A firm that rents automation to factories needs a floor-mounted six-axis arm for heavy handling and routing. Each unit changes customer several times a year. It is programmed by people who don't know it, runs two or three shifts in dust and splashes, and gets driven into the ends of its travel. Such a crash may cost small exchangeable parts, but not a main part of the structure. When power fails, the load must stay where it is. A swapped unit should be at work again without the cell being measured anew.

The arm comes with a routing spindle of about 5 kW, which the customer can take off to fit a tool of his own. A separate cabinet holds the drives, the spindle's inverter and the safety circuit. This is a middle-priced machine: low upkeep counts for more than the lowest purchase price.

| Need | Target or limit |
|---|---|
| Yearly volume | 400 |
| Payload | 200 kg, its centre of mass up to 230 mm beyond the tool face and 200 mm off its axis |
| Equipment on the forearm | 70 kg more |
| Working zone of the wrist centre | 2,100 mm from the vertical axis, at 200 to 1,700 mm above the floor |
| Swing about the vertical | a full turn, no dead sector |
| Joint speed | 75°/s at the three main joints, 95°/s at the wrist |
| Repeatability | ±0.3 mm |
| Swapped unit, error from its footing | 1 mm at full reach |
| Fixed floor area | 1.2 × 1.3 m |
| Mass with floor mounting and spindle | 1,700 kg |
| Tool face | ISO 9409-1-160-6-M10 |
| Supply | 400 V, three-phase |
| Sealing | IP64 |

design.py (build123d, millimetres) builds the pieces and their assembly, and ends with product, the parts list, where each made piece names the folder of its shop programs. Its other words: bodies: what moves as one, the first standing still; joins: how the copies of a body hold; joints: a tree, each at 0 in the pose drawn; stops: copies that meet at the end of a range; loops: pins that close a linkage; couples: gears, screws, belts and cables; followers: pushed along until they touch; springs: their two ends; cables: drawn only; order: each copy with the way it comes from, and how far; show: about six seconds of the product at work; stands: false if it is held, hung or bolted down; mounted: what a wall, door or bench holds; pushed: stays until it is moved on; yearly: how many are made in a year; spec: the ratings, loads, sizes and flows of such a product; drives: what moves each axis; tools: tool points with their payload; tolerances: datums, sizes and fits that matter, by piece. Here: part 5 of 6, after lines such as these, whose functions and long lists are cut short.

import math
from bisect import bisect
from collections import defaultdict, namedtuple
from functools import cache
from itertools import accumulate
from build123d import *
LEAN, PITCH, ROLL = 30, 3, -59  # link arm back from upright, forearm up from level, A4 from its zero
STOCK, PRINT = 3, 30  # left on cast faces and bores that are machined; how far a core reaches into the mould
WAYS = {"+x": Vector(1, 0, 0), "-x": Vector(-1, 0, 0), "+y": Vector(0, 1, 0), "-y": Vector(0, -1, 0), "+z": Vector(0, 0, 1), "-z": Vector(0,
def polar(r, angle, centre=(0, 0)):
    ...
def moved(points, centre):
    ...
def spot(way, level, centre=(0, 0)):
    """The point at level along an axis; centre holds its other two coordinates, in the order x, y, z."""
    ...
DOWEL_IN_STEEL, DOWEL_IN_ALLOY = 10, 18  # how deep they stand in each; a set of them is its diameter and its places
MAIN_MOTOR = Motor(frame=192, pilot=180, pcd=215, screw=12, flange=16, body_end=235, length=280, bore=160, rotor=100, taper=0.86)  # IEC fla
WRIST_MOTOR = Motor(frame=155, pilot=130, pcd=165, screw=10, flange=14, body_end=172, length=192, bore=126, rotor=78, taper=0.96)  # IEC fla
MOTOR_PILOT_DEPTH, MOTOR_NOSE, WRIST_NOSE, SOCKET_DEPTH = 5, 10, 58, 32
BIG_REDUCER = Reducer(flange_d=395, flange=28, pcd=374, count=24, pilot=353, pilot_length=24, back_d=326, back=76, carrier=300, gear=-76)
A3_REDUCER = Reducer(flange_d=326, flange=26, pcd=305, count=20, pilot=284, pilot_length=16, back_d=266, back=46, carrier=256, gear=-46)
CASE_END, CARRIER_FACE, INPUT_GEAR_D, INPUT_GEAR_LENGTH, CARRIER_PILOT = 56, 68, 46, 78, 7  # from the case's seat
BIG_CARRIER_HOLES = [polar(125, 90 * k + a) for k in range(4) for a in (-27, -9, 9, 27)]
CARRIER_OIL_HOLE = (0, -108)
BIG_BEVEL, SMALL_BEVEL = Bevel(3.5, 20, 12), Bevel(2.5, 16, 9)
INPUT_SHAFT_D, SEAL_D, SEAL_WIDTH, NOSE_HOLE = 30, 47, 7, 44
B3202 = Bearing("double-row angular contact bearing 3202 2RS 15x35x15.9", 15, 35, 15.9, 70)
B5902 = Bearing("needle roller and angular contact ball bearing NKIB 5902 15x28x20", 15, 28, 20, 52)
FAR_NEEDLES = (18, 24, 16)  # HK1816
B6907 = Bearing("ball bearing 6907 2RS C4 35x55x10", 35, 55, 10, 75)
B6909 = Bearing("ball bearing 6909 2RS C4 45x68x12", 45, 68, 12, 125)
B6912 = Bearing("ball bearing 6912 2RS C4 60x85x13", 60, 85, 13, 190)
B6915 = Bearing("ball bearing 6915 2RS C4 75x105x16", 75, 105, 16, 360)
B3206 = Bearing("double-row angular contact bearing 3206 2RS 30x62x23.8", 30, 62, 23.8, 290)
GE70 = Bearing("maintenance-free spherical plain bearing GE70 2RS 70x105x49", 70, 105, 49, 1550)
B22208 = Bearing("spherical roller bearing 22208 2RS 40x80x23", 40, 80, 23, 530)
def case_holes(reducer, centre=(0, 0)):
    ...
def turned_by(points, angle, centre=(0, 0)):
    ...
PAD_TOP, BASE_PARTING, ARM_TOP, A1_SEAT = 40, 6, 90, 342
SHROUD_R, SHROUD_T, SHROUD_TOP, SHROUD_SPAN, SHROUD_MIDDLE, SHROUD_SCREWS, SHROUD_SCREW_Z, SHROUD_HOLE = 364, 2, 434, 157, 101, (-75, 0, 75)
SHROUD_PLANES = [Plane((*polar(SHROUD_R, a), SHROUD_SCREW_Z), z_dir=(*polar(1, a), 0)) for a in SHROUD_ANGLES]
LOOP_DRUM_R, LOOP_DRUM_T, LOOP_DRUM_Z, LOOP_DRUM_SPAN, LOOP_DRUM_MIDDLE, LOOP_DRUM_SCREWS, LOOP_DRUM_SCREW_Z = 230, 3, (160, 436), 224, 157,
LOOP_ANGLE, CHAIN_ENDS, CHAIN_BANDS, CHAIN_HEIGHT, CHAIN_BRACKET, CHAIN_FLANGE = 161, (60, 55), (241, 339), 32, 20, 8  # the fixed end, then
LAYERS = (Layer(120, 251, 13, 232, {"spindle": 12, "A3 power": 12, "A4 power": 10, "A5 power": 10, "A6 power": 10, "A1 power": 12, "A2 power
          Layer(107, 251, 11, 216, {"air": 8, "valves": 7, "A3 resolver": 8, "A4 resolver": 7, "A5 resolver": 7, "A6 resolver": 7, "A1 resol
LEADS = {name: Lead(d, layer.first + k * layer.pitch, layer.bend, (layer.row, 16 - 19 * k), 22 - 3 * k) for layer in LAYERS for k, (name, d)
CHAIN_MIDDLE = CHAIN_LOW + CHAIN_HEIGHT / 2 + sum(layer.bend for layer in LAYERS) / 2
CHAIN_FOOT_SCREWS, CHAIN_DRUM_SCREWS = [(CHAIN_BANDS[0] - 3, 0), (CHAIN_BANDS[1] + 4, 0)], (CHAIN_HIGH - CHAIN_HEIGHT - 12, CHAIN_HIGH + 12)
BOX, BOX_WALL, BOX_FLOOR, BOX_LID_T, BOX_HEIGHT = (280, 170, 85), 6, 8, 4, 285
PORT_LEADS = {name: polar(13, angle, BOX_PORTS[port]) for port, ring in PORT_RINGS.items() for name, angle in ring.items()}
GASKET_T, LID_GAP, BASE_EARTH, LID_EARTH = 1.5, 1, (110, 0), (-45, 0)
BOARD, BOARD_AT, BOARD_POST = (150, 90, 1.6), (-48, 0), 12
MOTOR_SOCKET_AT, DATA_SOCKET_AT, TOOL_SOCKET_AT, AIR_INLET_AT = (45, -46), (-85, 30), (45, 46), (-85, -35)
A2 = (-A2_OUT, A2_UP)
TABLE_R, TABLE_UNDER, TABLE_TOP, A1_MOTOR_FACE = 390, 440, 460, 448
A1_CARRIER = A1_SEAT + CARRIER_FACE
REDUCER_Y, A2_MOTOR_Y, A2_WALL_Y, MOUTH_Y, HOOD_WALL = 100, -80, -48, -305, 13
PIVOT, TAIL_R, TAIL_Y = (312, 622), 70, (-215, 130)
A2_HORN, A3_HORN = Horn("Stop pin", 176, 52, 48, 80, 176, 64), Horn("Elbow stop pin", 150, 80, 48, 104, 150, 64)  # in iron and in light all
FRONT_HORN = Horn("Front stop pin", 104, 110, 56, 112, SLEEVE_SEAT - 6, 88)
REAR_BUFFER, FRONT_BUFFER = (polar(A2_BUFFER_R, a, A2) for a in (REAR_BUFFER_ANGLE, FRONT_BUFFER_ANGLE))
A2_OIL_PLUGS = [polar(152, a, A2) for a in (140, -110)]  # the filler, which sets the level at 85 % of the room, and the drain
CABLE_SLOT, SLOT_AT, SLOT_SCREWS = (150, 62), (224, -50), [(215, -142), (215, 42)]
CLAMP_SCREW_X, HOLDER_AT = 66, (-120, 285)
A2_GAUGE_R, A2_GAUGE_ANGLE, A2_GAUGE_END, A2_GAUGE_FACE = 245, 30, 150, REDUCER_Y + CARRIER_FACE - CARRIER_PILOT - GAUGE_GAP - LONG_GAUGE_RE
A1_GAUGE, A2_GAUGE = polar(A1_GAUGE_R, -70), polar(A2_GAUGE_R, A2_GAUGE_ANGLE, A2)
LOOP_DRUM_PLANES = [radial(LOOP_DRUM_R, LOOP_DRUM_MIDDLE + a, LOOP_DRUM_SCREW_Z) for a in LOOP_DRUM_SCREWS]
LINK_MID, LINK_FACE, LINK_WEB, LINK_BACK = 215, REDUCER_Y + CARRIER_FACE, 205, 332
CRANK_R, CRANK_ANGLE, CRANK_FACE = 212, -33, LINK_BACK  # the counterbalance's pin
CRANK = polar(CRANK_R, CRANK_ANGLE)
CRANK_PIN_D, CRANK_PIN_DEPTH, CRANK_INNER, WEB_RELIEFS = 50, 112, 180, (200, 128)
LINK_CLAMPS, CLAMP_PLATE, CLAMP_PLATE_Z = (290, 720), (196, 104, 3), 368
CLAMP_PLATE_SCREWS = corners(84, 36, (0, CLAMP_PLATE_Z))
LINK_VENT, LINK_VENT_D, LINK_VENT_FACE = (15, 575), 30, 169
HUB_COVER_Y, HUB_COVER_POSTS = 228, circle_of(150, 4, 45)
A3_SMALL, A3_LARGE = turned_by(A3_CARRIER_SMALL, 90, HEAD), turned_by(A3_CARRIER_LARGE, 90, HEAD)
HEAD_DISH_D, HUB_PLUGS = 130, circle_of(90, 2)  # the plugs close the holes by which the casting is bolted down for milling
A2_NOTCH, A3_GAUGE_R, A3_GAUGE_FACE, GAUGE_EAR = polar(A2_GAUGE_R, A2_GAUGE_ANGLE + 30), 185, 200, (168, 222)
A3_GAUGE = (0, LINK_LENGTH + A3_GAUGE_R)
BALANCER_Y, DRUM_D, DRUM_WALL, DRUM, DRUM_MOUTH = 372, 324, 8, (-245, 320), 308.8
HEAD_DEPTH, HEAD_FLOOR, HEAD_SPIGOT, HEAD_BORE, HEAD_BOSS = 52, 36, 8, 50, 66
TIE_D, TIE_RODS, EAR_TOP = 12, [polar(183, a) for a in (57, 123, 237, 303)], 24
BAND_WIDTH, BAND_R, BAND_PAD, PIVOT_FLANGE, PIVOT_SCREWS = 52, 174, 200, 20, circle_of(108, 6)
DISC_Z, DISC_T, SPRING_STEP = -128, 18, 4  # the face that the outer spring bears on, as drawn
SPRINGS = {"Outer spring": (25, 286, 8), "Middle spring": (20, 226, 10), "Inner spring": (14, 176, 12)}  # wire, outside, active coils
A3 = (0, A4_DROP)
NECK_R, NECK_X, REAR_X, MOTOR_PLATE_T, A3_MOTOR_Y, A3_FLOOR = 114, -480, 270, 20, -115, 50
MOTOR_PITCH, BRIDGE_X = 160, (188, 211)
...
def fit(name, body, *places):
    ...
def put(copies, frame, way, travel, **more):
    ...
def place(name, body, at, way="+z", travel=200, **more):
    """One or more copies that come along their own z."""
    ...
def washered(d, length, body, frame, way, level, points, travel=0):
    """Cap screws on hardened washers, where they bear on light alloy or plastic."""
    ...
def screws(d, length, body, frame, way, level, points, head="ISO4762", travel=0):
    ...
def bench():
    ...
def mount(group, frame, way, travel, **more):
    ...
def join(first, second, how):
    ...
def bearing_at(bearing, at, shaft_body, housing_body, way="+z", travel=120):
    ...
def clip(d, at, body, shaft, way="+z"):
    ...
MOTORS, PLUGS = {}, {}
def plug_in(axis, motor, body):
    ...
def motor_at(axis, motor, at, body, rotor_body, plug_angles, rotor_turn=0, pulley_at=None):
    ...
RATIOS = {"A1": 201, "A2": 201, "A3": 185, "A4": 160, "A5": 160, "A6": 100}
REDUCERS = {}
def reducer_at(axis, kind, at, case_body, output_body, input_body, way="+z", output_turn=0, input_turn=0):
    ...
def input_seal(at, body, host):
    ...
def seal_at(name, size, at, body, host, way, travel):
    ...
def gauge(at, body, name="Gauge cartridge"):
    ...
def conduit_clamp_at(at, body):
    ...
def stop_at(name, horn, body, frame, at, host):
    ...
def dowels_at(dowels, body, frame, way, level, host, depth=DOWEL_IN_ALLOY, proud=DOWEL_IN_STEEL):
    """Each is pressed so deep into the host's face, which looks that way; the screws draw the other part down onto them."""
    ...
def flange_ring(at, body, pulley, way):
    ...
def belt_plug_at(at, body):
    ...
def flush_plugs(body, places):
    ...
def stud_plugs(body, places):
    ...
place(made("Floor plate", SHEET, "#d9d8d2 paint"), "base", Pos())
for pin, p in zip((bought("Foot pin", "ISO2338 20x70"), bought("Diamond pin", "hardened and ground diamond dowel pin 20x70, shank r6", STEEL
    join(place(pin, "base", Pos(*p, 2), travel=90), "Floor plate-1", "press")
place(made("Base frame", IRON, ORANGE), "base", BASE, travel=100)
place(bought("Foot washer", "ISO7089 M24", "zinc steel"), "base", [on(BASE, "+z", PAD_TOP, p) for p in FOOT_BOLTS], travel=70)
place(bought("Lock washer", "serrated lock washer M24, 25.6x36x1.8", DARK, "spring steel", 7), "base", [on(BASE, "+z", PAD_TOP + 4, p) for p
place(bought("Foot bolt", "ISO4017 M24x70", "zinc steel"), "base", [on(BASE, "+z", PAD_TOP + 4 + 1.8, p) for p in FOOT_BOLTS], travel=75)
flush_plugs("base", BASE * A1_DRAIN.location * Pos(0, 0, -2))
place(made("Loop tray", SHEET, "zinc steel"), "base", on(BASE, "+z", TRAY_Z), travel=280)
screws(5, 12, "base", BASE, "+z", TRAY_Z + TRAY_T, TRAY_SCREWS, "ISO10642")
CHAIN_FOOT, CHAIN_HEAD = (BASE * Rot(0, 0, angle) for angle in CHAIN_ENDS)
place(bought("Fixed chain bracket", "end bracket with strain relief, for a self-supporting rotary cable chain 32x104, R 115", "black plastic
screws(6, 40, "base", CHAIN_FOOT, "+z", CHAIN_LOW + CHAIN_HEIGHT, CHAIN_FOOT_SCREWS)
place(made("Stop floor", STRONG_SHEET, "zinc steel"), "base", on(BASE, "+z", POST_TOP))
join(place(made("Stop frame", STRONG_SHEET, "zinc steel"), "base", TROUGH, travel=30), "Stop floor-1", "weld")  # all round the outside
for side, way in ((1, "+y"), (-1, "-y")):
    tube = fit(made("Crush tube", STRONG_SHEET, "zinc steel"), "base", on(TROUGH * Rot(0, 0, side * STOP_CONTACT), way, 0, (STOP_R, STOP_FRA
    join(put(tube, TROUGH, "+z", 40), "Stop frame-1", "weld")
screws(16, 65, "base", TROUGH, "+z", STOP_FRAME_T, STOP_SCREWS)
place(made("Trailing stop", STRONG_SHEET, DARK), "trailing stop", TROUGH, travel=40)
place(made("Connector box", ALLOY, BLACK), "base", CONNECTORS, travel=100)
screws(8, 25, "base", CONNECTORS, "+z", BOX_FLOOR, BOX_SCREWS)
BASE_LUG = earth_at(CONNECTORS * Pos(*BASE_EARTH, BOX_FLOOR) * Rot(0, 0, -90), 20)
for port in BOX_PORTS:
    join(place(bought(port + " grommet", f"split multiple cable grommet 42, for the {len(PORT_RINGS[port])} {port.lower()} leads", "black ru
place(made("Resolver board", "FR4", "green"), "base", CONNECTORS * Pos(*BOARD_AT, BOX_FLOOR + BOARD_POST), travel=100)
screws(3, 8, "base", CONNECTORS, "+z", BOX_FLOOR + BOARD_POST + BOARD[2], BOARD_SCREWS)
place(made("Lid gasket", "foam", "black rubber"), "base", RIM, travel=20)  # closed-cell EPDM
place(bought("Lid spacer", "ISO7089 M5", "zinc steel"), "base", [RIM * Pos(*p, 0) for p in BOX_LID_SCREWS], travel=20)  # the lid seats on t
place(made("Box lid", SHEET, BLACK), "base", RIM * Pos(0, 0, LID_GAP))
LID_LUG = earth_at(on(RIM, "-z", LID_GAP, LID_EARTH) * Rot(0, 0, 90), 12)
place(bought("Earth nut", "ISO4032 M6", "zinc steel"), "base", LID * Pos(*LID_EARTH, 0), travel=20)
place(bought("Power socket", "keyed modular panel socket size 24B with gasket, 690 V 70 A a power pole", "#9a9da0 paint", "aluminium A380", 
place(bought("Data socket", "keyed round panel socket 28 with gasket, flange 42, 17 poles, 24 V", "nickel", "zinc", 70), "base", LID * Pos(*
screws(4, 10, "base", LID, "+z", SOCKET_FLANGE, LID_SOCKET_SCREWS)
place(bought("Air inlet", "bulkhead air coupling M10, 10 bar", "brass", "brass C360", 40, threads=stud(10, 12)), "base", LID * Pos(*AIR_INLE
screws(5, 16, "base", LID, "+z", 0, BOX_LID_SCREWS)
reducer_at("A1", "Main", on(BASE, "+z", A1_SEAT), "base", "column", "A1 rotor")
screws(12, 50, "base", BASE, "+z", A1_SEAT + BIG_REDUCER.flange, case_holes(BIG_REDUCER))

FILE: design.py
for side in (1, -1):
    place(made("Shroud", SHEET, BLACK), "base", BASE * Rot(0, 0, side * SHROUD_MIDDLE), "+z", 400)
for plane in SHROUD_PLANES:
    screws(6, 12, "base", BASE * plane.location, "+z", SHROUD_T, [(0, 0)])
bench()
place(made("Rotating column", IRON, ORANGE), "column", BASE)
input_seal(on(BASE, "-z", A1_CARRIER + SEAL_WIDTH), "column", "Rotating column-1")
place(made("Loop drum", SHEET, "zinc steel"), "column", BASE * Rot(0, 0, LOOP_DRUM_MIDDLE), "-z", 60)
for plane in LOOP_DRUM_PLANES:
    screws(6, 12, "column", BASE * plane.location, "+z", LOOP_DRUM_T, [(0, 0)])
place(bought("Moving chain bracket", "flanged end bracket with strain relief, for a self-supporting rotary cable chain 32x104, R 115", "black plastic", "PA6-GF30", 120), "column", CHAIN_HEAD, "+x", 30)
screws(6, 12, "column", CHAIN_HEAD, "+x", LOOP_DRUM_R + LOOP_DRUM_T + CHAIN_FLANGE, [(0, z) for z in CHAIN_DRUM_SCREWS])  # 3 N m, on plastic and in sheet
mount("column", BASE, "+z", 330)
flush_plugs("column", on(BASE, "+z", A1_MOTOR_FACE, CARRIER_OIL_HOLE))
screws(16, 60, "column", BASE, "+z", A1_MOTOR_FACE, BIG_CARRIER_HOLES)
place(made("Input shaft", GEAR_STEEL, STEEL), "A1 rotor", on(BASE, "+z", A1_SEAT + BIG_REDUCER.gear + INPUT_GEAR_LENGTH - SOCKET_DEPTH + 0.2), travel=700)
motor_at("A1", MAIN_MOTOR, on(BASE, "+z", A1_MOTOR_FACE), "column", "A1 rotor", (200, 215))
place(made("Slot cover", SHEET, BLACK), "column", on(BASE, "+z", TABLE_TOP), path=[[0, 0, 20], [-28, 0, 0], [0, 0, 500]])
screws(8, 20, "column", BASE, "+z", TABLE_TOP + SLOT_COVER_T, SLOT_SCREWS)
join(place(bought("Cable grommet", "split grommet for fifteen leads, 34x150", "black rubber", "rubber EPDM", 35), "column", on(BASE, "+z", TABLE_TOP), travel=20), "Slot cover-1", "press")
TABLE_CLAMP = conduit_clamp_at(on(BASE, "+z", TABLE_TOP, HOLDER_AT) * Rot(0, 0, -90), "column")
gauge(on(BASE, "+z", TABLE_TOP, A1_GAUGE), "column")

# A2 and the link arm
input_seal(on(BASE, "+y", A2_WALL_Y - SEAL_WIDTH, A2), "column", "Rotating column-1")
reducer_at("A2", "Main", on(BASE, "+y", REDUCER_Y, A2), "column", "link arm", "A2 rotor", output_turn=LEAN)
screws(12, 50, "column", BASE, "+y", REDUCER_Y + BIG_REDUCER.flange, case_holes(BIG_REDUCER, A2))
place(bought("Oil plug", "sealing screw plug M12", "zinc steel", "steel C45", 15, threads=stud(12, 10)), "column", [on(BASE, "-y", -5, p) for p in A2_OIL_PLUGS], travel=20)
place("Input shaft", "A2 rotor", on(BASE, "-y", REDUCER_Y + BIG_REDUCER.gear + SOCKET_DEPTH - 0.2, A2), travel=400)
motor_at("A2", MAIN_MOTOR, on(BASE, "-y", A2_MOTOR_Y, A2), "column", "A2 rotor", (180, 180))
gauge(on(BASE, "-y", A2_GAUGE_FACE, A2_GAUGE), "column", "Long gauge cartridge")
stop_at("Shoulder buffer", A2_HORN, "column", BASE, REAR_BUFFER, "Rotating column-1")
stop_at("Front buffer", FRONT_HORN, "column", BASE, FRONT_BUFFER, "Rotating column-1")
bench()
place(made("Link arm", ALLOY, ORANGE), "link arm", LINK)
flush_plugs("link arm", [on(LINK, "+y", LINK_WEB + STOCK, p) for p in HUB_PLUGS])
CRANK_AT, CRANK_BACK = on(LINK, "+y", CRANK_FACE, CRANK), on(LINK, "-y", CRANK_INNER + STOCK, CRANK)
join(place(made("Crank pin", SHAFT_STEEL, STEEL), "link arm", CRANK_AT, travel=CRANK_PIN_DEPTH + 10), "Link arm-1", "press")
place(bought("Crank back washer", "washer DIN 440 M16, 17.5x56x5", "zinc steel", SHEET, 87), "link arm", CRANK_BACK, travel=30)
screws(16, 70, "link arm", CRANK_BACK, "+z", 5, [(0, 0)])
mount("link arm", LINK, "+y", 120)
washered(16, 60, "link arm", LINK, "+y", LINK_WEB, BIG_CARRIER_HOLES)
place(made("Hub cover", SHEET, ORANGE), "link arm", on(LINK, "+y", HUB_COVER_Y), travel=130)
screws(6, 12, "link arm", LINK, "+y", HUB_COVER_Y + HUB_COVER_T, HUB_COVER_POSTS)
join(place(bought("Core plug", "sealing cap 30", "black rubber", "rubber NBR", 9), "link arm", on(LINK, "-y", LINK_VENT_FACE, LINK_VENT), travel=20), "Link arm-1", "press")
place(made("Clamp plate", SHEET, BLACK), "link arm", on(LINK, "+y", LINK_BACK, (0, CLAMP_PLATE_Z)), travel=20)
screws(8, 16, "link arm", LINK, "+y", LINK_BACK + CLAMP_PLATE[2], CLAMP_PLATE_SCREWS)
for z in LINK_CLAMPS:
    conduit_clamp_at(on(LINK, "+y", LINK_BACK, (0, z)), "link arm")

# Counterbalance
for y, way in zip(TAIL_Y, "-+"):
    seat = on(BASE, way + "y", y, PIVOT) * Pos(0, 0, -GE70.width)
    pair = [fit(bought(f"Pivot bearing {ring} ring", GE70.name, STEEL, "bearing steel 100Cr6", GE70.grams // 2), body, seat)[0] for ring, body in (("inner", "balancer"), ("outer", "column"))]
    put(pair, seat, "+z", 60)
    join(pair[1], "Rotating column-1", "press")
bench()
place(made("Balancer drum", STRONG_SHEET, BLACK), "balancer", BALANCER)
join(place(made("Balancer band", "cast steel", BLACK), "balancer", BALANCER, "-z", 340), "Balancer drum-1", "weld")  # a fillet weld on each side, and round the saddle
PIVOT_AT = on(BALANCER, "-y", -BAND_PAD)
place(made("Pivot pin", SHAFT_STEEL, STEEL), "balancer", PIVOT_AT, travel=30)
screws(16, 40, "balancer", PIVOT_AT, "+z", PIVOT_FLANGE, PIVOT_SCREWS)
BOTTOM, LID_END = on(BALANCER, "+z", DRUM[1]), on(BALANCER, "-z", DRUM[0])
place(made("Balancer head", IRON, BLACK), "balancer", BOTTOM, travel=30)
join(place(bought("Rod bush", "self-lubricating flanged bronze bush 40x50x58, with graphite plugs and a seat for a wiper", "bronze", "phosphor bronze", 370), "balancer", BOTTOM * Pos(0, 0, HEAD_BOSS), travel=60), "Balancer head-1", "press")
for k, name in enumerate(SPRINGS):
    place(made(name, "spring steel", DARK), "balancer", BALANCER * Pos(0, 0, DISC_Z + k * SPRING_STEP), "-z", 620)
bench()
place(made("Balancer rod", SHAFT_STEEL, "chrome"), "rod", BALANCER)
place(made("Spring disc", "steel C45", DARK), "rod", BALANCER, "-z", 90)
place(made("Guide ring", "acetal (POM)", "#e9e6dc plastic"), "rod", BALANCER * Pos(0, 0, DISC_Z - DISC_T - GUIDE_RING[2]), "-z", 60)
washered(6, 20, "rod", BALANCER, "-z", DISC_Z - DISC_T - GUIDE_RING[2], GUIDE_SCREWS)
place(bought("Rod nut", "ISO4032 M24", DARK), "rod", on(BALANCER, "-z", DISC_Z - DISC_T), travel=45)
place(bought("Rod locknut", "ISO4035 M24", DARK), "rod", on(BALANCER, "-z", DISC_Z - DISC_T - 21.5), travel=25)
mount("rod", BALANCER, "-z", 820)
seal_at("Rod wiper", ROD_WIPER, BOTTOM * Pos(0, 0, HEAD_BOSS + 5), "balancer", "Rod bush-1", "+z", 200)
place("Balancer head", "balancer", LID_END, travel=40)  # a press brings the springs to length first; they go in as fitted
join(place(bought("Lid cap", "sealing cap 50", "black rubber", "rubber NBR", 20), "balancer", LID_END * Pos(0, 0, HEAD_BOSS), travel=20), "Balancer head-2", "press")
TIE_LENGTH = 645
place(bought("Tie rod", f"ROD M12x{TIE_LENGTH}", BLACK), "balancer", [on(BALANCER, "+z", (sum(DRUM) + TIE_LENGTH) / 2, p) for p in TIE_RODS], travel=660)
for end in (BOTTOM, LID_END):
    place(bought("Tie nut", "ISO4032 M12", DARK), "balancer", [on(end, "+z", EAR_TOP, p) for p in TIE_RODS], travel=40)
    flush_plugs("balancer", [on(end, "+z", HEAD_DEPTH, p) for p in JACK_HOLES])
EYE = BALANCER * Plane((0, 0, ROD_REACH), x_dir=(0, 0, -1), z_dir=(0, 1, 0)).location
place(made("Rod eye", SHEET, BLACK), "rod", EYE, "-x", 45)
eye_rings = bearing_at(B22208, EYE * Pos(0, 0, -B22208.width / 2), "link arm", "rod", travel=50)
join(eye_rings[1], "Rod eye-1", "press")
mount("counterbalance", BASE, "+y", 460)
place(bought("Pivot shim", "shim ring DIN 988 70x90x1", STEEL, "steel DC01", 20), "balancer", on(BASE, "-y", TAIL_Y[0], PIVOT), travel=30)
PIVOT_NUT = PIVOT_AT * Pos(0, 0, PIVOT_END)
place(made("Pivot washer", "steel C45", ORANGE), "balancer", PIVOT_NUT, travel=30)
screws(16, 35, "balancer", PIVOT_NUT, "+z", 10, [(0, 0)])
EYE_END = CRANK_AT * Pos(0, 0, EYE_BEARING + B22208.width)
place(bought("Crank washer", "washer ISO 7093 M16, 17x50x3", "zinc steel", SHEET, 41), "link arm", EYE_END, travel=30)
screws(16, 25, "link arm", EYE_END, "+z", 3, [(0, 0)])

# A3 and the forearm
bench()
place(made("Forearm", ALLOY, ORANGE), "forearm", ARM)
input_seal(on(ARM, "+y", A3_FLOOR - 2 - SEAL_WIDTH, A3), "forearm", "Forearm-1")
reducer_at("A3", "A3", on(ARM, "+y", REDUCER_Y, A3), "forearm", "link arm", "A3 rotor", output_turn=LEAN - PITCH - 90)
screws(12, 50, "forearm", ARM, "+y", REDUCER_Y + A3_REDUCER.flange, case_holes(A3_REDUCER, A3))
stop_at("Elbow buffer", A3_HORN, "forearm", ARM, A3_BUFFER, "Forearm-1")
flush_plugs("forearm", [on(ARM, "+z", A3_OIL_Z, p) for p in A3_OIL_PLUGS])
stud_plugs("forearm", [on(ARM, "+y", LOAD_PAD_Y, p) for p in FLANK_STUDS])
mount("forearm", ARM, "-y", 150)
washered(12, 55, "link arm", LINK, "+y", LINK_WEB, A3_SMALL)
washered(16, 60, "link arm", LINK, "+y", LINK_WEB, A3_LARGE)
place(made("A3 input shaft", GEAR_STEEL, STEEL), "A3 rotor", on(ARM, "-y", REDUCER_Y + A3_REDUCER.gear + SOCKET_DEPTH - 0.2, A3), travel=240)
motor_at("A3", MAIN_MOTOR, on(ARM, "-y", A3_MOTOR_Y, A3), "forearm", "A3 rotor", (180, 180))
gauge(on(LINK, "+y", A3_GAUGE_FACE, A3_GAUGE), "link arm", "Long gauge cartridge")

# The wrist's motors, belts and shafts
ALONG_ARM, ALONG_WRIST = on(ARM, "+x"), on(ROLLED, "+x")
bench()
place(made("A4 pulley", "steel C45", DARK), "A4 tube", ALONG_ARM)
inner, outer = bearing_at(B6912, ALONG_ARM * Pos(0, 0, BRIDGE_X[1] - B6912.width), "A4 tube", "forearm", "-z", 60)
join(inner, "A4 pulley-1", "press")
clip(60, on(ARM, "-x", BRIDGE_X[1] - B6912.width), "A4 tube", "A4 pulley-1")
mount("A4 pulley", ARM, "+x", 130)
join(outer, "Forearm-1", "press")
REAR_BELT = bought("Rear belt", "timing belt HTD 544-8M-20", "black rubber", "rubber CR", 60)
place(REAR_BELT, "forearm", ALONG_ARM * Pos(0, 0, A4_BELT + 0.5) * Rot(0, 0, 90), travel=70)

flange_ring(ALONG_ARM * Pos(0, 0, A4_BELT + PULLEY_WIDTH), "A4 tube", "A4 pulley-1", "+z")
dowels_at(PLATE_DOWELS, "forearm", ARM, "+x", REAR_X, "Forearm-1")
bench()
place(made("Motor plate", BAR, ORANGE), "forearm", on(ARM, "+x", REAR_X))
inner, outer = bearing_at(B6909, on(ARM, "+x", REAR_X), "A6 tube", "forearm", "-z", 30)
join(outer, "Motor plate-1", "press")
join(inner, place(made("A6 pulley", "steel C45", DARK), "A6 tube", ALONG_WRIST, "-z", 30), "press")
place(REAR_BELT, "forearm", ALONG_ARM * Pos(0, 0, A6_BELT + 0.5) * Rot(0, 0, -90), "-z", 90)
flange_ring(ALONG_ARM * Pos(0, 0, A6_BELT - FLANGE_RING_T), "A6 tube", "A6 pulley-1", "-z")
place(made("Motor nut", "steel C45", DARK), "forearm", [on(ARM, "-x", REAR_X + NUT_POCKET, p) for p in SLIDING_SCREWS], travel=15)
place(bought("Keeper washer", "washer DIN 440 M5, 5.5x18x2", "zinc steel", SHEET, 3.6), "forearm", [on(ARM, "-x", REAR_X + KEEPER_SEAT, p) for p in KEEPER_SCREWS], travel=15)
screws(5, 10, "forearm", ARM, "-x", REAR_X + KEEPER_SEAT - KEEPER[2], KEEPER_SCREWS, "ISO7380")
mount("motor plate", ARM, "+x", 120)
washered(8, 30, "forearm", ARM, "+x", MOTOR_X - PLATE_COUNTERBORE, PLATE_SCREWS)
MOTOR_PULLEYS = on(ARM, "+x", A4_BELT, MOTOR_CENTRES[0]), None, on(ARM, "-x", NOSE_SHOULDER, MOTOR_CENTRES[2])
for axis, centre, rotor, angles, pulley_at in zip(("A4", "A5", "A6"), MOTOR_CENTRES, ("A4 rotor", "A5 shaft", "A6 rotor"), ((135, 80), (106, 84), (78, 66)), MOTOR_PULLEYS):
    motor_at(axis, WRIST_MOTOR, on(ARM, "+x", MOTOR_X, centre), "forearm", rotor, angles, ROLL if axis == "A5" else 0, pulley_at)
for axis in ("A4", "A5", "A6"):
    plug_in(axis, WRIST_MOTOR, "forearm")
belt_plug_at(on(ARM, "+z", BELT_PORT_Z, BELT_PORT), "forearm")
place(made("Outer tube", SHAFT_STEEL, STEEL), "A4 tube", ALONG_ARM, "-z", 720)
NECK = on(ARM, "-x", NECK_X)
dowels_at(NECK_DOWELS, "forearm", ARM, "-x", NECK_X, "Forearm-1")
place(made("A4 housing", BAR, ORANGE), "forearm", NECK, travel=140)
washered(10, 40, "forearm", NECK, "+z", NECK_FLANGE, NECK_SCREWS)
reducer_at("A4", "A4", on(ARM, "-x", A4_SEAT), "forearm", "wrist", "A4 tube", output_turn=-ROLL)
screws(8, 30, "forearm", ARM, "-x", A4_SEAT - A4_FLANGE, A4_CASE_SCREWS)
place(bought("Gauge guard", "rubber guard 76 for a gauge cartridge", "black rubber", "rubber EPDM", 70), "forearm", NECK * A4_GAUGE_PLANE.location, travel=30)
gauge(NECK * A4_GAUGE_PLANE.location * Pos(0, 0, 2), "forearm")
bench()
place(made("Middle tube", SHAFT_STEEL, STEEL), "A6 tube", ALONG_WRIST)
NEEDLES = bought("Guide bearing", "drawn cup needle roller bearing HK1616 2RS 16x22x16, greased", STEEL, "bearing steel 100Cr6", 16)
join(place(NEEDLES, "A6 tube", ALONG_WRIST * Pos(0, 0, GUIDE_X), travel=490), "Middle tube-1", "glue")  # out of any tool's reach, the bore stays as drawn: the cup carries no load, and is bonded in on a centring mandrel
mount("middle tube", ARM, "-x", 970)

# The wrist body and its bevel gears
dowels_at(A4_DOWELS, "wrist", WRIST, "-x", WRIST_REAR, "A4 reducer output-1", DOWEL_IN_STEEL, DOWEL_IN_ALLOY)
REAR_GEARS, SIDE_GEARS, CROSS_GEARS, HAND_GEARS = on(WRIST, "+x", APEX_X), on(WRIST, "+y", 0, (APEX_X, 0)), on(WRIST, "+y"), on(WRIST, "-x")
HALF_TOOTH, SMALL_HALF_TOOTH = Rot(0, 0, 180 / BIG_BEVEL.teeth), Rot(0, 0, 180 / SMALL_BEVEL.teeth)
bench()
place(made("Wrist body", ALLOY, ORANGE), "wrist", WRIST)
dowels_at(HAND_CASE_DOWELS, "wrist", WRIST, "-y", A5_SEAT, "Wrist body-1")
place(bought("Wheel shim", "shim ring 60x68x0.5", STEEL, "steel DC01", 3), "wrist", REAR_GEARS * Pos(0, 0, NEAR_BEARING + B6909.width), "-z", 420)
inner, outer = bearing_at(B6909, REAR_GEARS * Pos(0, 0, NEAR_BEARING), "A6 tube", "wrist", "-z", 420)
join(outer, "Wrist body-1", "press")
join(inner, place(made("Bevel wheel", GEAR_STEEL, STEEL), "A6 tube", REAR_GEARS, "-z", 440), "press")
clip(45, REAR_GEARS * Pos(0, 0, NEAR_BEARING + B6909.width), "A6 tube", "Bevel wheel-1")
seal_at("Wheel seal", WHEEL_SEAL, on(REAR_GEARS, "-z", WHEEL_SEAL_Z + WHEEL_SEAL[2]), "wrist", "Wrist body-1", "-z", 60)
mount("wrist body", WRIST, "-x", 120)
washered(8, 45, "wrist", WRIST, "-x", WRIST_SCREW_SEAT, WRIST_SCREWS)
bench()
place(made("Centre shaft", SHAFT_STEEL, STEEL), "A5 shaft", ALONG_WRIST)
inner, outer = bearing_at(B3202, REAR_GEARS * Pos(0, 0, SMALL_BEARING), "A5 shaft", "A6 tube", "-z", 40)
join(inner, "Centre shaft-1", "press")
mount("centre shaft", ARM, "-x", 1400)
join(outer, "Bevel wheel-1", "press")
PINION_SHIM = bought("Pinion shim", "shim ring DIN 988 15x21x0.5", STEEL, "steel DC01", 0.7)
place(PINION_SHIM, "A5 shaft", REAR_GEARS * Pos(0, 0, PINION_END), "-z", 400)
seal_at("Pinion seal", PINION_SEAL, on(REAR_GEARS, "-z", PINION_END - 0.3), "A6 tube", "Bevel wheel-1", "+z", 400)


def small_bevel(at, body, travel):
    place(made("Bevel pinion", GEAR_STEEL, STEEL), body, at, "-z", travel)
    place(bought("Pinion washer", "washer DIN 7349 M5, 5.3x15x2", "zinc steel", SHEET, 2.4), body, on(at, "-z", SMALL_TOE), travel=travel)
    screws(5, 12, body, at, "-z", SMALL_TOE - 2, [(0, 0)])


def cartridge(group, at, body, host, way, turn, inner_shaft=None, inner_body=None, inner_turn=Rot(0, 0, 0)):
    """A bevel shaft in its two bearings and its seal, with the A5 shaft that runs inside it or an end cover; built on a bench and screwed in on a shim."""
    place(made("Cartridge shim", "stainless steel 304", STEEL), host, at * Pos(0, 0, CARTRIDGE_SEAT), travel=120)
    bench()
    case = place(made("Bearing cartridge", "steel C45", DARK), host, at)
    near = bearing_at(B6907, at * Pos(0, 0, NEAR_BEARING), body, host, "-z", 40)
    shaft = place(made("Bevel shaft", GEAR_STEEL, STEEL), body, at * turn, "-z", 100)  # a tube through the open far end backs the inner ring
    seal_at("Cartridge seal", CARTRIDGE_SEAL, on(at, "-z", FAR_BEARING - 2), host, case, "-z", 60)  # over a fitting sleeve, which covers the spline and the grooves
    far = bearing_at(B6907, at * Pos(0, 0, FAR_BEARING), body, host, "+z", 60)  # pressed on both rings at once, with the gear and the flange backed
    for inner, outer in (near, far):
        join(outer, case, "press")
        join(inner, shaft, "press")
    clip(35, at * Pos(0, 0, FAR_BEARING + B6907.width), body, shaft)
    if inner_shaft:
        needles = bought("Far needle bearing", "drawn cup needle roller bearing HK1816 18x24x16", STEEL, "bearing steel 100Cr6", 18)
        join(place(needles, body, at * Pos(0, 0, FAR_NEEDLES_END - FAR_NEEDLES[2]), travel=40), shaft, "press")
        core = place(made(inner_shaft, SHAFT_STEEL, STEEL), inner_body, at * inner_turn, "+z", 280)
        inner, outer = bearing_at(B5902, at * Pos(0, 0, SMALL_BEARING), inner_body, body, "-z", 200)
        join(outer, shaft, "press")
        join(inner, core, "press")
        seal_at("Inner seal", INNER_SEAL, on(at, "-z", FAR_NEEDLES_END + INNER_SEAL[2]), body, shaft, "-z", 40)
    else:  # the bore is shut, so that the bevels' oil stays out of the A6 reducer's room
        cover = bought("End cover", "rubber-coated end cover VK {}x{} NBR".format(*END_COVER), "black rubber", "rubber NBR", 5)
        join(place(cover, body, at * Pos(0, 0, BEVEL_SHAFT_END - 0.5 - END_COVER[1]), travel=30), shaft, "press")
    if inner_shaft == "Cross shaft":
        clip(15, on(at, "-z", SMALL_BEARING), inner_body, core)
    if inner_shaft == "Side shaft":
        place(PINION_SHIM, inner_body, at * Pos(0, 0, PINION_END), "-z", 30)
        small_bevel(at * inner_turn, inner_body, 40)
    mount(group, at, "+z", way)
    screws(5, 16, host, at, "+z", CARTRIDGE_TOP, CARTRIDGE_SCREWS)
    return case, shaft


small_bevel(REAR_GEARS, "A5 shaft", 400)
_, SIDE_BEVEL = cartridge("side gears", SIDE_GEARS, "A6 side shaft", "wrist", 120, HALF_TOOTH, "Side shaft", "A5 side shaft", SMALL_HALF_TOOTH)
place(made("Gear lid", SHEET, ORANGE), "wrist", on(WRIST, "-x", GAP_X), travel=270)
screws(5, 12, "wrist", WRIST, "-x", GAP_X - GEAR_LID_T, GEAR_LID_SCREWS)
A5_BUFFERS = [WRIST * stop for stop in A5_STOPS]
place(bought("Wrist buffer", "polyurethane buffer 30x6, 95 Shore A, on a steel stud M6", "black rubber", "TPU", 12, threads=stud(6, 9)), "wrist", A5_BUFFERS[0], travel=20)
place("Wrist buffer", "wrist", A5_BUFFERS[1], travel=20)
for way, z, p in (*WRIST_OIL_PLUGS, WRIST_WEEP_PLUG):
    flush_plugs("wrist", on(WRIST, way, z, p))
stud_plugs("wrist", [on(WRIST, "+y", BELT_FLOOR, p) for p in CHEEK_STUDS])

# A5, the swivel housing and A6
bench()
place(made("Swivel housing", ALLOY, ORANGE), "swivel", WRIST)
seal_at("Inner seal", INNER_SEAL, on(WRIST, "+y", FLOOR_SEAL_Y - INNER_SEAL[2]), "swivel", "Swivel housing-1", "-z", 40)
dowels_at(A5_CARRIER_DOWELS, "swivel", WRIST, "-y", A5_CARRIER_Y, "Swivel housing-1", A5_DOWEL_DEPTH)
dowels_at(HAND_CASE_DOWELS, "swivel", WRIST, "-x", A6_SEAT, "Swivel housing-1")
for at in (on(WRIST, "-z", A6_PLUG_Z, A6_PLUG), *(WRIST * plane.location * Pos(0, 0, -2) for plane in SWIVEL_OIL_PLANES)):
    flush_plugs("swivel", at)
mount("swivel", WRIST, "-x", 230)
A5_AT = on(WRIST, "+y", A5_SEAT)
reducer_at("A5", "A5", A5_AT, "wrist", "swivel", "A5 cross shaft", "-z")
screws(6, 20, "wrist", A5_AT, "-z", 7 - A5_FLANGE, HAND_CASE_SCREWS)
washered(12, 40, "swivel", WRIST, "+y", SWIVEL_FLOOR, A5_CARRIER_SCREWS, travel=220)  # through the empty bore of the cross cartridge
gauge(on(WRIST, "+z", HAND_GAUGE_R, (0, A5_GAUGE_Y)), "wrist", "Short gauge cartridge")
CAP = on(A5_AT, "-z", -A5_FLANGE - CAP_RING_T)
place(made("A5 cover ring", BAR, ORANGE), "wrist", on(A5_AT, "-z", -A5_FLANGE), travel=30)
place(made("A5 cap", BAR, "#1d1f24 paint"), "wrist", CAP, travel=30)
screws(4, 16, "wrist", CAP, "+z", CAP_T, CAP_SCREWS, "ISO10642")
_, HAND_BEVEL = cartridge("hand gears", HAND_GEARS, "A6 input", "swivel", 160, Rot(0, 0, 0))
reducer_at("A6", "A6", on(WRIST, "-x", A6_SEAT), "swivel", "flange", "A6 input", output_turn=ROLL)
screws(6, 25, "swivel", WRIST, "-x", A6_SEAT - A6_FLANGE, HAND_CASE_SCREWS)
gauge(on(WRIST, "-y", -HAND_GAUGE_R, (A6_GAUGE_X, 0)), "swivel", "Short gauge cartridge")
trunnion, CROSS_BEVEL = cartridge("cross gears", CROSS_GEARS, "A6 cross shaft", "swivel", 280, HALF_TOOTH, "Cross shaft", "A5 cross shaft")
inner, outer = bearing_at(B6915, CROSS_GEARS * Pos(0, 0, TRUNNION), "swivel", "wrist", travel=80)
join(inner, trunnion, "press")
join(outer, "Wrist body-1", "press")
WRIST_BELT, IDLERS = bought("Wrist belt", "timing belt HTD 720-8M-20", "black rubber", "rubber CR", 80), {}


def wrist_belt(axis, frame, level, post, screw):
    """A belt, and the roller that tensions it; gives the roller's middle."""
    place(WRIST_BELT, "wrist", frame * Pos(0, 0, level + 0.5), travel=60)
    foot = frame * Pos(*IDLER, IDLER_FACE)
    bench()
    eccentric = place(made(post, "steel C45", DARK), "wrist", foot)
    inner, IDLERS[axis] = bearing_at(B3206, foot * Pos(0, 0, IDLER_LEVELS[post]), "wrist", axis + " idler", travel=30)
    join(inner, eccentric, "press")
    mount(axis + " idler", foot, "+z", 70)
    screws(8, screw, "wrist", foot, "+z", IDLER_LEVELS[post] + IDLER_SEAT - IDLER_HEAD, [(-IDLER_THROW, 0)])
    return foot * Pos(0, 0, IDLER_LEVELS[post] + B3206.width / 2)


for at, body, shaft in ((SIDE_GEARS, "A6 side shaft", SIDE_BEVEL), (CROSS_GEARS, "A6 cross shaft", CROSS_BEVEL)):
    place(made("Inner pulley", "steel C45", DARK), body, at * HALF_TOOTH, travel=70)
    clip(34, at * Pos(0, 0, INNER_BELT + PULLEY_WIDTH), body, shaft)
A6_IDLER = wrist_belt("A6", CROSS_GEARS, INNER_BELT, "Short idler post", 35)
for k, (at, body) in enumerate(((SIDE_GEARS, "A6 side shaft"), (CROSS_GEARS, "A6 cross shaft")), 1):
    flange_ring(at * Pos(0, 0, INNER_BELT + PULLEY_WIDTH), body, f"Inner pulley-{k}", "+z")
for at, body in ((SIDE_GEARS * SMALL_HALF_TOOTH, "A5 side shaft"), (CROSS_GEARS, "A5 cross shaft")):
    place(made("Outer pulley", "steel C45", DARK), body, at, travel=40)
A5_IDLER = wrist_belt("A5", SIDE_GEARS * Rot(0, 0, 180), OUTER_BELT, "Long idler post", 60)
for at, body in ((SIDE_GEARS, "A5 side shaft"), (CROSS_GEARS, "A5 cross shaft")):
    place(made("Pulley disc", SHEET, DARK), body, at * Pos(0, 0, OUTER_BELT + PULLEY_WIDTH), travel=20)
    screws(5, 16, body, at, "+z", OUTER_BELT + PULLEY_WIDTH + PULLEY_DISC_T, [(0, 0)], "ISO10642")
place(made("Wrist cover", ALLOY, ORANGE), "wrist", WRIST, "+y", 60)
screws(6, 30, "wrist", WRIST, "+y", COVER_SCREW_SEAT, COVER_SCREWS)
belt_plug_at(on(WRIST, "+y", COVER_TOP, COVER_PLUG), "wrist")  # the belts' tension is measured through it

# Tool flange, spindle and hose mast
dowels_at(FLANGE_DOWELS, "flange", TOOL, "+z", -TOOL_FLANGE_T, "A6 reducer output-1", DOWEL_IN_STEEL)
bench()
place(made("Tool flange", SHAFT_STEEL, DARK), "flange", TOOL)
join(place(bought("Dowel 10", "ISO2338 10x20"), "flange", TOOL * Pos(*TOOL_DOWEL[::-1], -11), travel=30), "Tool flange-1", "press")
mount("tool flange", TOOL, "+z", 30)
screws(8, 25, "flange", TOOL, "+z", -FLANGE_RECESS, FLANGE_SCREWS)
join(place(bought("Flange cap", "sealing cap 30", "black rubber", "rubber NBR", 9), "flange", TOOL * Pos(0, 0, -FLANGE_RECESS), travel=30), "Tool flange-1", "press")
COLLAR = TOOL * Pos(0, 0, -RING_T - 2) * Rot(0, 0, 180)
MAST = on(COLLAR, "+y", MAST_SEAT, (0, RING_T / 2))
bench()
place(made("Mast clamp", SHEET, "zinc steel"), "flange", COLLAR)
join(place(made("Hose mast", STRONG_SHEET, "zinc steel"), "flange", MAST, travel=20), "Mast clamp-1", "weld")  # a fillet weld round the tube
HOLDER = MAST * Pos(0, 0, HOLDER_Z) * Rot(0, 0, 180)
join(place(bought("Hose holder", "hose ring 42 with tube clamp 20", "black plastic", "PA6", 210), "flange", HOLDER, travel=120), "Hose mast-1", "clamp")
mount("mast", COLLAR, "+z", 50)
screws(8, 45, "flange", COLLAR, "+y", RING_EAR_T, [RING_SCREW])
join("Mast clamp-1", "Tool flange-1", "clamp")
SPINDLE_NAME = "air-cooled routing spindle motor 380 V 5 kW 24000 rpm, ISO 30, with fan and holder"
bench()
put(fit(bought("Spindle body", SPINDLE_NAME, "#dedbd2 paint", BAR, 11500, threads=tapped(SPINDLE_THREADS)), "flange", SPINDLE)
    + [fit(bought(name, SPINDLE_NAME, finish, material, grams), body, SPINDLE)[0] for name, finish, material, grams, body in (
        ("Spindle fan", BLACK, "PA6", 600, "flange"), ("Spindle nose", BLACK, "steel C45", 1800, "flange"), ("Spindle terminal box", BLACK, BAR, 500, "flange"), ("Spindle shaft", DARK, SHAFT_STEEL, 4600, "spindle"))], SPINDLE, "+z", 0)
join(place(bought("Router cutter", "high-speed steel router cutter 10x84", STEEL, "tool steel O1", 42), "spindle", SPINDLE, "-z", 45), "Spindle shaft-1", "press")
place(made("Spindle adapter", BAR, "aluminium"), "flange", TOOL, "-z", 20)
screws(8, 20, "flange", TOOL, "-z", 9, SPINDLE_SCREWS)
mount("spindle", TOOL, "+z", 40)
screws(10, 30, "flange", TOOL, "+z", ADAPTER[2], ADAPTER_SCREWS)

# Air panel and cable fittings on the forearm
place(made("Air panel", SHEET, "zinc steel"), "forearm", ARM, "-y", 60)
screws(8, 16, "forearm", ARM, "-y", PANEL_PAD_Y - PANEL_T, PANEL_SCREWS)
VALVE_AT = [on(ARM, "-x", PANEL_X, p) for p in VALVES]
place(bought("Valve block", "valve island, three 5/2 solenoid valves 24 V 1 W, 10 bar", "#1b1c1e plastic", BAR, 620, threads=tapped(VALVE_THREADS)), "forearm", VALVE_AT, travel=60)
COUPLING = on(ARM, "-x", PANEL_X, COUPLING_AT)
place(bought("Tool coupling", "spindle supply coupling with hood, 400 V 16 A", "#8d8f8c paint", "aluminium A380", 700, threads=tapped(COUPLING_THREADS)), "forearm", COUPLING, travel=30)
screws(6, 12, "forearm", ARM, "+x", PANEL_X + PANEL_T, PANEL_HOLES + COUPLING_SCREWS)
REGULATOR, MANIFOLD_AT = on(ARM, "-y", SIDE_PAD_Y, REGULATOR_AT), on(ARM, "-y", SIDE_PAD_Y, CLIP_AT)
SADDLE, HOSE_RING = NECK * HOSE_SADDLE_PLANE.location * Rot(0, 0, -44), on(ARM, "+z", TOP_PAD_Z, RING_PAD) * Rot(0, 0, -90)
place(bought("Air regulator", "pressure regulator 10 bar with gauge 40", "#b9bcc0 paint", "zinc", 260, threads=stud(8, 11)), "forearm", REGULATOR, travel=30)
place(bought("Lead manifold", "harness breakout with strain relief for eight unbroken leads, 630 V 70 A", "black plastic", "PA6", 140, threads=stud(8, 11)), "forearm", MANIFOLD_AT, travel=30)
place(bought("Hose saddle", "hose ring 42 on a steel stud M12", "black plastic", "PA6", 60, threads=stud(12, 11)), "forearm", SADDLE, travel=30)
place("Hose saddle", "forearm", HOSE_RING, travel=30)
ARM_CLAMP = conduit_clamp_at(on(ARM, "+z", TOP_PAD_Z, TOP_PAD), "forearm")


# ---- Cables, conduits and air tubes: each is a run of corners, rounded as widely as its legs allow
CABLES, RUBBER, AIR_TUBE = [], "black rubber", "#1f4fd0 plastic"


def via(body, frame, *points):
    return [(body, (frame * Pos(*p)).position) for p in points]


def cable(d, finish, run):
    bodies, at = zip(*run)
    legs = [b - a for a, b in zip(at, at[1:])]
    ways = [leg.normalized() for leg in legs]
    turns = [0, *(math.radians(a.get_angle(b)) / 2 for a, b in zip(ways, ways[1:])), 0]
    radii = {k: 0 for k, turn in enumerate(turns) if turn < 1e-4}

    def room(leg):
        spare = legs[leg].length - sum(radii.get(k, 0) * math.tan(turns[k]) for k in (leg, leg + 1))
        return spare / sum(math.tan(turns[k]) for k in (leg, leg + 1) if k not in radii)

    while len(radii) < len(turns):  # the tightest corner first
        radius, k = min((min(room(k - 1), room(k)), k) for k in range(len(turns)) if k not in radii)
        radii[k] = radius
    through = [(bodies[0], at[0], ways[0])]
    for k in range(1, len(legs)):
        reach, crown = radii[k] * math.tan(turns[k]), radii[k] / math.cos(turns[k]) - radii[k]
        middle = [(at[k] + (ways[k] - ways[k - 1]).normalized() * crown, (ways[k] + ways[k - 1]).normalized())] if turns[k] > 0.35 else []
        for p, way in [(at[k] - ways[k - 1] * reach, ways[k - 1]), *middle, (at[k] + ways[k] * reach, ways[k])]:
            if min((p - through[-1][1]).length, (p - at[-1]).length) > d / 2:
                through.append((bodies[k], p, way))
    through.append((bodies[-1], at[-1], ways[-1]))
    CABLES.append({"d": d, "finish": finish, "through": [[body, [round(c, 2) for c in p], [round(c, 4) for c in way]] for body, p, way in through]})


def into_plug(body, axis, k, reach):
    return via(body, PLUGS[axis][k], (PLUG_LENGTH + reach, 0, PLUG_AXIS), (PLUG_LENGTH, 0, PLUG_AXIS))


def bore_of(body, clamp, side, *along):
    return via(body, clamp, *((side * CLAMP_BORE_X, y, CLAMP_HIGH) for y in along))


def into_conduit(side, *offset):
    return bore_of("column", TABLE_CLAMP * Pos(offset[0], 0, offset[1]), side, 45, CLAMP_HALF)


# From the sockets and the board, through the post, along the cable chain inside the shroud and up through the table. The leads slide in the box's grommets,
# and their bow between the post and the chain lets the lid be drawn off with its sockets wired
SOCKET_END, BOARD_PLUG = BOX[2] + LID_GAP + BOX_LID_T + SOCKET_BACK, BOX_FLOOR + BOARD_POST + BOARD[2]
BOARD_PLUGS = {"A1 resolver": (-40, 8), "A2 resolver": (-40, -10), "A3 resolver": (0, -10), "A4 resolver": (0, 8), "A5 resolver": (-20, -10), "A6 resolver": (-20, 8), "data": DATA_SOCKET_AT}
HARNESS_WAY, TOOL_WAY = [(150, 70, 505), (75, 170, 503), (30, 259, 497)], [(195, 95, 495), (135, 175, 492), (100, 290, 476), (-15, 311, 476)]  # through the window in the far wall


def in_box(name):
    """From its socket, its inlet or its header on the board, to over its port; the resolver leads arch one over the other."""
    if name == "air":
        return [(*AIR_INLET_AT, BOX[2] - 8), (*AIR_INLET_AT, 42), (-56, 33, 42), (*PORT_LEADS[name], 42)]
    if name in BOARD_PLUGS:
        arch = 48 - 0.6 * BOARD_PLUGS[name][0]
        return [(*BOARD_PLUGS[name], BOARD_PLUG), (*BOARD_PLUGS[name], arch), (*PORT_LEADS[name], arch)]
    return [(*PORT_LEADS[name], SOCKET_END)]


def along_chain(r, bend):
    """From the fixed bracket, round the bend that rolls, to the moving one."""
    legs = [turned_by([(r, CHAIN_BRACKET / 2)], end) + [polar(r / math.cos(math.radians((LOOP_ANGLE - end) / 4)), end + (LOOP_ANGLE - end) * k / 4) for k in (1, 3)] + turned_by([(r, bend)], LOOP_ANGLE) for end in CHAIN_ENDS]
    return via("base", BASE, *((*p, CHAIN_MIDDLE - bend) for p in legs[0])) + via("column", BASE, *((*p, CHAIN_MIDDLE + bend) for p in legs[1][::-1]))


def bundled(way, side, right, up):
    """Beside the middle of a bundle, and into its conduit."""
    spine = [Vector(p) for p in way]
    legs = [Vector(b.X - a.X, b.Y - a.Y).normalized() for a, b in zip(spine, spine[1:])] + [WAYS["-x"]]
    run = [p + (a + b).cross(WAYS["+z"]) * (right / (1 + a.dot(b))) + (0, 0, up) for p, a, b in zip(spine, [legs[0], *legs], legs)]
    return via("column", BASE, *run) + into_conduit(side, -right, up)


RUNS = {  # how far behind the box's floor it turns down, how far it runs straight to the chain, how high it rises from the table, and its way from there
    "spindle": (120, 50, 515, bundled(TOOL_WAY, -1, 7, 2)),
    "air": (100, 30, 492, bundled(TOOL_WAY, -1, -3, -8)),
    "valves": (100, 30, 495, bundled(TOOL_WAY, -1, -8, 2)),
    "A3 power": (110, 50, 525, bundled(HARNESS_WAY, 1, 7, -9)),
    "A4 power": (110, 90, 545, bundled(HARNESS_WAY, 1, 12, 2)),
    "A5 power": (60, 90, 560, bundled(HARNESS_WAY, 1, 4, 11)),
    "A6 power": (80, 30, 570, bundled(HARNESS_WAY, 1, -8, 9)),
    "A3 resolver": (100, 70, 505, bundled(HARNESS_WAY, 1, 0, 0)),
    "A4 resolver": (90, 30, 490, bundled(HARNESS_WAY, 1, -4, -13)),
    "A5 resolver": (80, 30, 500, bundled(HARNESS_WAY, 1, -11, -8)),
    "A6 resolver": (110, 30, 510, bundled(HARNESS_WAY, 1, -13, 0)),
    "A1 power": (80, 50, 600, via("column", BASE, (180, -185, 595)) + into_plug("column", "A1", 0, 75)),
    "A2 power": (80, 70, 515, via("column", BASE, (190, -165, 505), (30, -214, 515), (-90, -214, 566), (-290, -222, 566)) + into_plug("column", "A2", 0, 45)),
    "A1 resolver": (60, 30, 565, via("column", BASE, (160, -125, 565)) + into_plug("column", "A1", 1, 60)),
    "A2 resolver": (90, 70, 490, via("column", BASE, (150, -140, 478), (40, -190, 490), (-90, -194, 550), (-290, -194, 550)) + into_plug("column", "A2", 1, 110)),
}

for name, (depth, straight, rise, onward) in RUNS.items():
    (d, r, bend, slot, turn), half = LEADS[name], CHAIN_BRACKET / 2
    low, high = CHAIN_MIDDLE - bend, CHAIN_MIDDLE + bend
    cable(d, AIR_TUBE if name == "air" else RUBBER, via("base", CONNECTORS, *in_box(name), *((*PORT_LEADS[name], z) for z in (BOX_FLOOR + 3, -40, -depth)))
          + via("base", CHAIN_FOOT, (r, -straight, low), (r, -half, low)) + along_chain(r, bend) + via("column", CHAIN_HEAD, (r, -half, high), (r, -r / 3, high))
          + via("column", BASE, (*polar(r + 18, turn), high), *((*slot, z) for z in (high, high + 4 * d, TABLE_TOP, rise))) + onward)
for r in CHAIN_BANDS:
    for layer in LAYERS:
        cable(6, "black plastic", along_chain(r, layer.bend))
SERVICE_LOOP = moved([(0, 0), (-42, 0), (-42, 42), (0, 42), (0, 0)], DATA_SOCKET_AT)
cable(6, RUBBER, via("base", CONNECTORS, (*DATA_SOCKET_AT, SOCKET_END), *((*p, 47 - k) for k, p in enumerate(SERVICE_LOOP)), (*BOARD_PLUGS["data"], BOARD_PLUG)))

# Earth: from the motor socket's contact to the base and to the lid
for lug, run in ((BASE_LUG, [(92, -46, SOCKET_END), (92, -46, 36), (110, -54, 16)]), (LID_LUG, [(0, -46, SOCKET_END), (0, -46, 44), (-45, -62, 46), (-45, -58, 80)])):
    cable(5, "#86b020 plastic", via("base", CONNECTORS, *run) + via("base", lug, (LUG_END + 12, 0, LUG_AXIS), (LUG_END, 0, LUG_AXIS)))

# The tool conduit and the harness conduit: below A2, up the link arm, and in a free bow to the forearm's clamp, which stands so far out that the link arm stays 39 clear of them at A3's end
cable(HOSE_D, "black plastic", bore_of("column", TABLE_CLAMP, -1, CLAMP_HALF, -190) + via("column", BASE, (-620, 400, 590))
      + via("link arm", LINK, *((-CLAMP_BORE_X, LINK_BACK + CLAMP_HIGH, z) for z in (-60, LINK_CLAMPS[0] - CLAMP_HALF, LINK_CLAMPS[1] + CLAMP_HALF, 880))) + bore_of("forearm", ARM_CLAMP, -1, 580, CLAMP_HALF, -CLAMP_HALF))
cable(HOSE_D, "black plastic", bore_of("column", TABLE_CLAMP, 1, CLAMP_HALF, -130) + via("column", BASE, (-545, 330, 600))
      + via("link arm", LINK, *((CLAMP_BORE_X, LINK_BACK + CLAMP_HIGH, z) for z in (-40, LINK_CLAMPS[0] - CLAMP_HALF, LINK_CLAMPS[1] + CLAMP_HALF, 980))) + bore_of("forearm", ARM_CLAMP, 1, 580, CLAMP_HALF, -CLAMP_HALF))
# Beyond that clamp the eight leads go on over the A3 motor in a braided sleeve
cable(34, "black plastic", bore_of("forearm", ARM_CLAMP, 1, -CLAMP_HALF, -120) + via("forearm", ARM, (-170, -100, 196), (-40, -145, 180), (CLIP_AT[0], -137, 192), (CLIP_AT[0], -137, CLIP_AT[1] + MANIFOLD[1])))

# From the manifold to the four motors of the forearm
REAR, UNDER = CLIP_AT[0] + MANIFOLD[0], CLIP_AT[1] - MANIFOLD[1]
for axis, k, d, run, reach in (("A3", 0, 12, [(161, -126, UNDER), (161, -126, -110)], 65), ("A3", 1, 8, [(161, -148, UNDER), (161, -148, -66)], 55),
                               ("A4", 0, 10, [(REAR, -126, 46), (280, -122, 46), (308, -120, 56)], 22), ("A4", 1, 7, [(REAR, -126, 62), (243, -126, 62), (268, -124, 215)], 45),
                               ("A5", 0, 10, [(REAR, -126, 20), (225, -126, 20), (245, -124, -42), (288, -116, -42)], 16), ("A5", 1, 7, [(REAR, -148, 32), (285, -148, 24)], 35),
                               ("A6", 0, 10, [(179, -126, UNDER), (179, -126, -50), (230, -124, -136), (287, -116, -143)], 16), ("A6", 1, 7, [(179, -148, UNDER), (179, -148, -30), (235, -140, -98)], 40)):
    cable(d, RUBBER, via("forearm", ARM, *run) + into_plug("forearm", axis, k, reach))


def valve_port(valve, k, reach=45):
    v, z = VALVE_PORTS[k]
    return via("forearm", VALVE_AT[valve], (-VALVE[0] - 16 - reach, v, z), (-VALVE[0] - 16, v, z))


def out_of_conduit(u, v, reach):
    return bore_of("forearm", ARM_CLAMP * Pos(u, 0, v), -1, -CLAMP_HALF, -reach)


def out_of_hose(u, v, reach):
    return via("forearm", HOSE_RING, *((x, u, SADDLE_RING + v) for x in (SADDLE_HALF, reach)))


# The spindle's supply: conduit, coupling, hose. The valves' supply: from the coupling, block to block.
# Air: conduit, regulator, lower block, upper block with a pilot line back, then three lines through the hose: tool release, cone cleaning and seal air.
# The other ports are exhausts.
for first, second in ((COUPLING * Pos(0, 20, 15), VALVE_AT[0] * Pos(0, -VALVE[1], 15)), (VALVE_AT[0] * Pos(0, VALVE[1], 15), VALVE_AT[1] * Pos(0, -VALVE[1], 15))):
    cable(6, RUBBER, via("forearm", first, (0, 0, 0)) + via("forearm", second, (0, 0, 0)))
PANEL_BACK = on(ARM, "+x", PANEL_X, PANEL_PORT)
for name, u, v, side in (("spindle", -4, -7, -4), ("valves", 8, -2, 6)):
    cable(LEADS[name].d, RUBBER, out_of_conduit(u, v, 110) + via("forearm", ARM * Pos(side, 2 * side, 0), (-385, -150, 40), (-372, -255, -150), (-225, -265, -290), (-90, -265, -170), (-125, -240, 90))
          + via("forearm", PANEL_BACK, (side, 0, 90), (side, 0, 0)))
cable(12, "#4a3f3a rubber", via("forearm", COUPLING * Plane((0, -78, 12), z_dir=(0, 0.55, 0.85)).location, (0, 0, 86), (0, 0, 160)) + via("forearm", ARM, (-480, -130, 140)) + out_of_hose(-3, -10, 75)[::-1])
cable(8, AIR_TUBE, out_of_conduit(3, 9, 140) + via("forearm", ARM, (-345, -135, 90), (-355, -125, -40), (-300, -150, -190), (-150, -190, -235), (-40, -190, -275)) + via("forearm", REGULATOR, (85, -70, 30), (75, 0, 21), (36, 0, 21)))
cable(8, AIR_TUBE, via("forearm", REGULATOR, (-36, 0, 21), (-90, 0, 21)) + via("forearm", ARM, (-230, -300, -85)) + valve_port(1, 0))
cable(8, AIR_TUBE, valve_port(0, 0)[::-1] + via("forearm", ARM, (-250, -295, 200), (-160, -285, 150), (-175, -306, -40)) + valve_port(1, 2, 70))
cable(8, AIR_TUBE, valve_port(0, 2, 62)[::-1] + via("forearm", ARM, (-215, -322, 150), (-130, -322, 120), (-195, -340, -100)) + valve_port(1, 4, 75))
for u, v, valve, k, x, y in ((-9, 6, 1, 5, -358, -330), (0, 11, 1, 3, -348, -312), (8, 5, 0, 3, -345, -294)):
    cable(6, AIR_TUBE, out_of_hose(u, v, 60) + via("forearm", ARM, (-425 + u, -170, 228 + v), (-395 + u, y, 200 + v), (x, y, 90)) + valve_port(valve, k, -y - 242))
# The hose slides in both rings. While it is fitted the controller keeps A4 and A6 within its reach, and the mast clear of the wrist and the column.
HOSE_END, HOLDER_BORE = (-420, 0, 112), HOLDER * Pos(*HOLDER_RING, 0)
cable(HOSE_D, "black plastic", via("forearm", HOSE_RING, *((x, 0, SADDLE_RING) for x in (SADDLE_HALF, -SADDLE_HALF, -190))) + via("forearm", SADDLE, *((x, 0, SADDLE_RING) for x in (-60, 0, 135))) + via("forearm", ARM, (-840, 175, 20))
      + via("flange", HOLDER_BORE, (0, -85, 0), (0, -20, 0), (0, 20, 0), (0, 300, 0)) + via("flange", HAND, (-556, -20, 166), HOSE_END))
cable(12, RUBBER, via("flange", HAND, HOSE_END) + via("flange", SPINDLE, (GLAND_X, 0, 100), (GLAND_X, 0, GLAND_TOP)))
for side in (1, -1):
    cable(6, AIR_TUBE, via("flange", HAND * Pos(0, 10 * side, 8), HOSE_END) + via("flange", SPINDLE, (-88, 10 * side, 110), (-88, 10 * side, 170), (-54, 10 * side, 170)))
cable(6, AIR_TUBE, via("flange", HAND * Pos(0, -10, -10), HOSE_END) + via("flange", SPINDLE, (-100, -14, 92), (-96, -30, -60), (-92, -30, -135), (-SPINDLE_BODY[0], -30, -135)))


def hinge(name, carrier, moves, frame, way, centre=(0, 0), swing=None, **more):
    return {"name": name, "type": "hinge", "on": carrier, "moves": moves, "at": point(frame, *spot(way, 0, centre)), "axis": heading(frame, way), **({"range": swing} if swing else {}), **more}


def unit(axis, follows, sign):
    return {"follows": follows, "drive": axis, "ratio": sign * RATIOS[axis], "between": REDUCERS[axis], "unit": True}


def drive(axis, rated, peak, speed, **more):
    return {"joint": axis, "by": MOTORS[axis], "rated": rated, "peak": peak, "speed": speed, "brake": True, **more}


def rod_travel(lean):
    return math.dist(PIVOT, crank_pin_at(lean)) - ROD_REACH


FOLDED = LEAN + 90 - PITCH  # A3 as drawn, from stretched
product = {
    "name": "Six-axis heavy-payload industrial robot arm, 200 kg, with routing spindle",
    "yearly": 400,

    "pieces": PIECES,
    "bodies": dict(BODIES),
    "joins": JOINS,
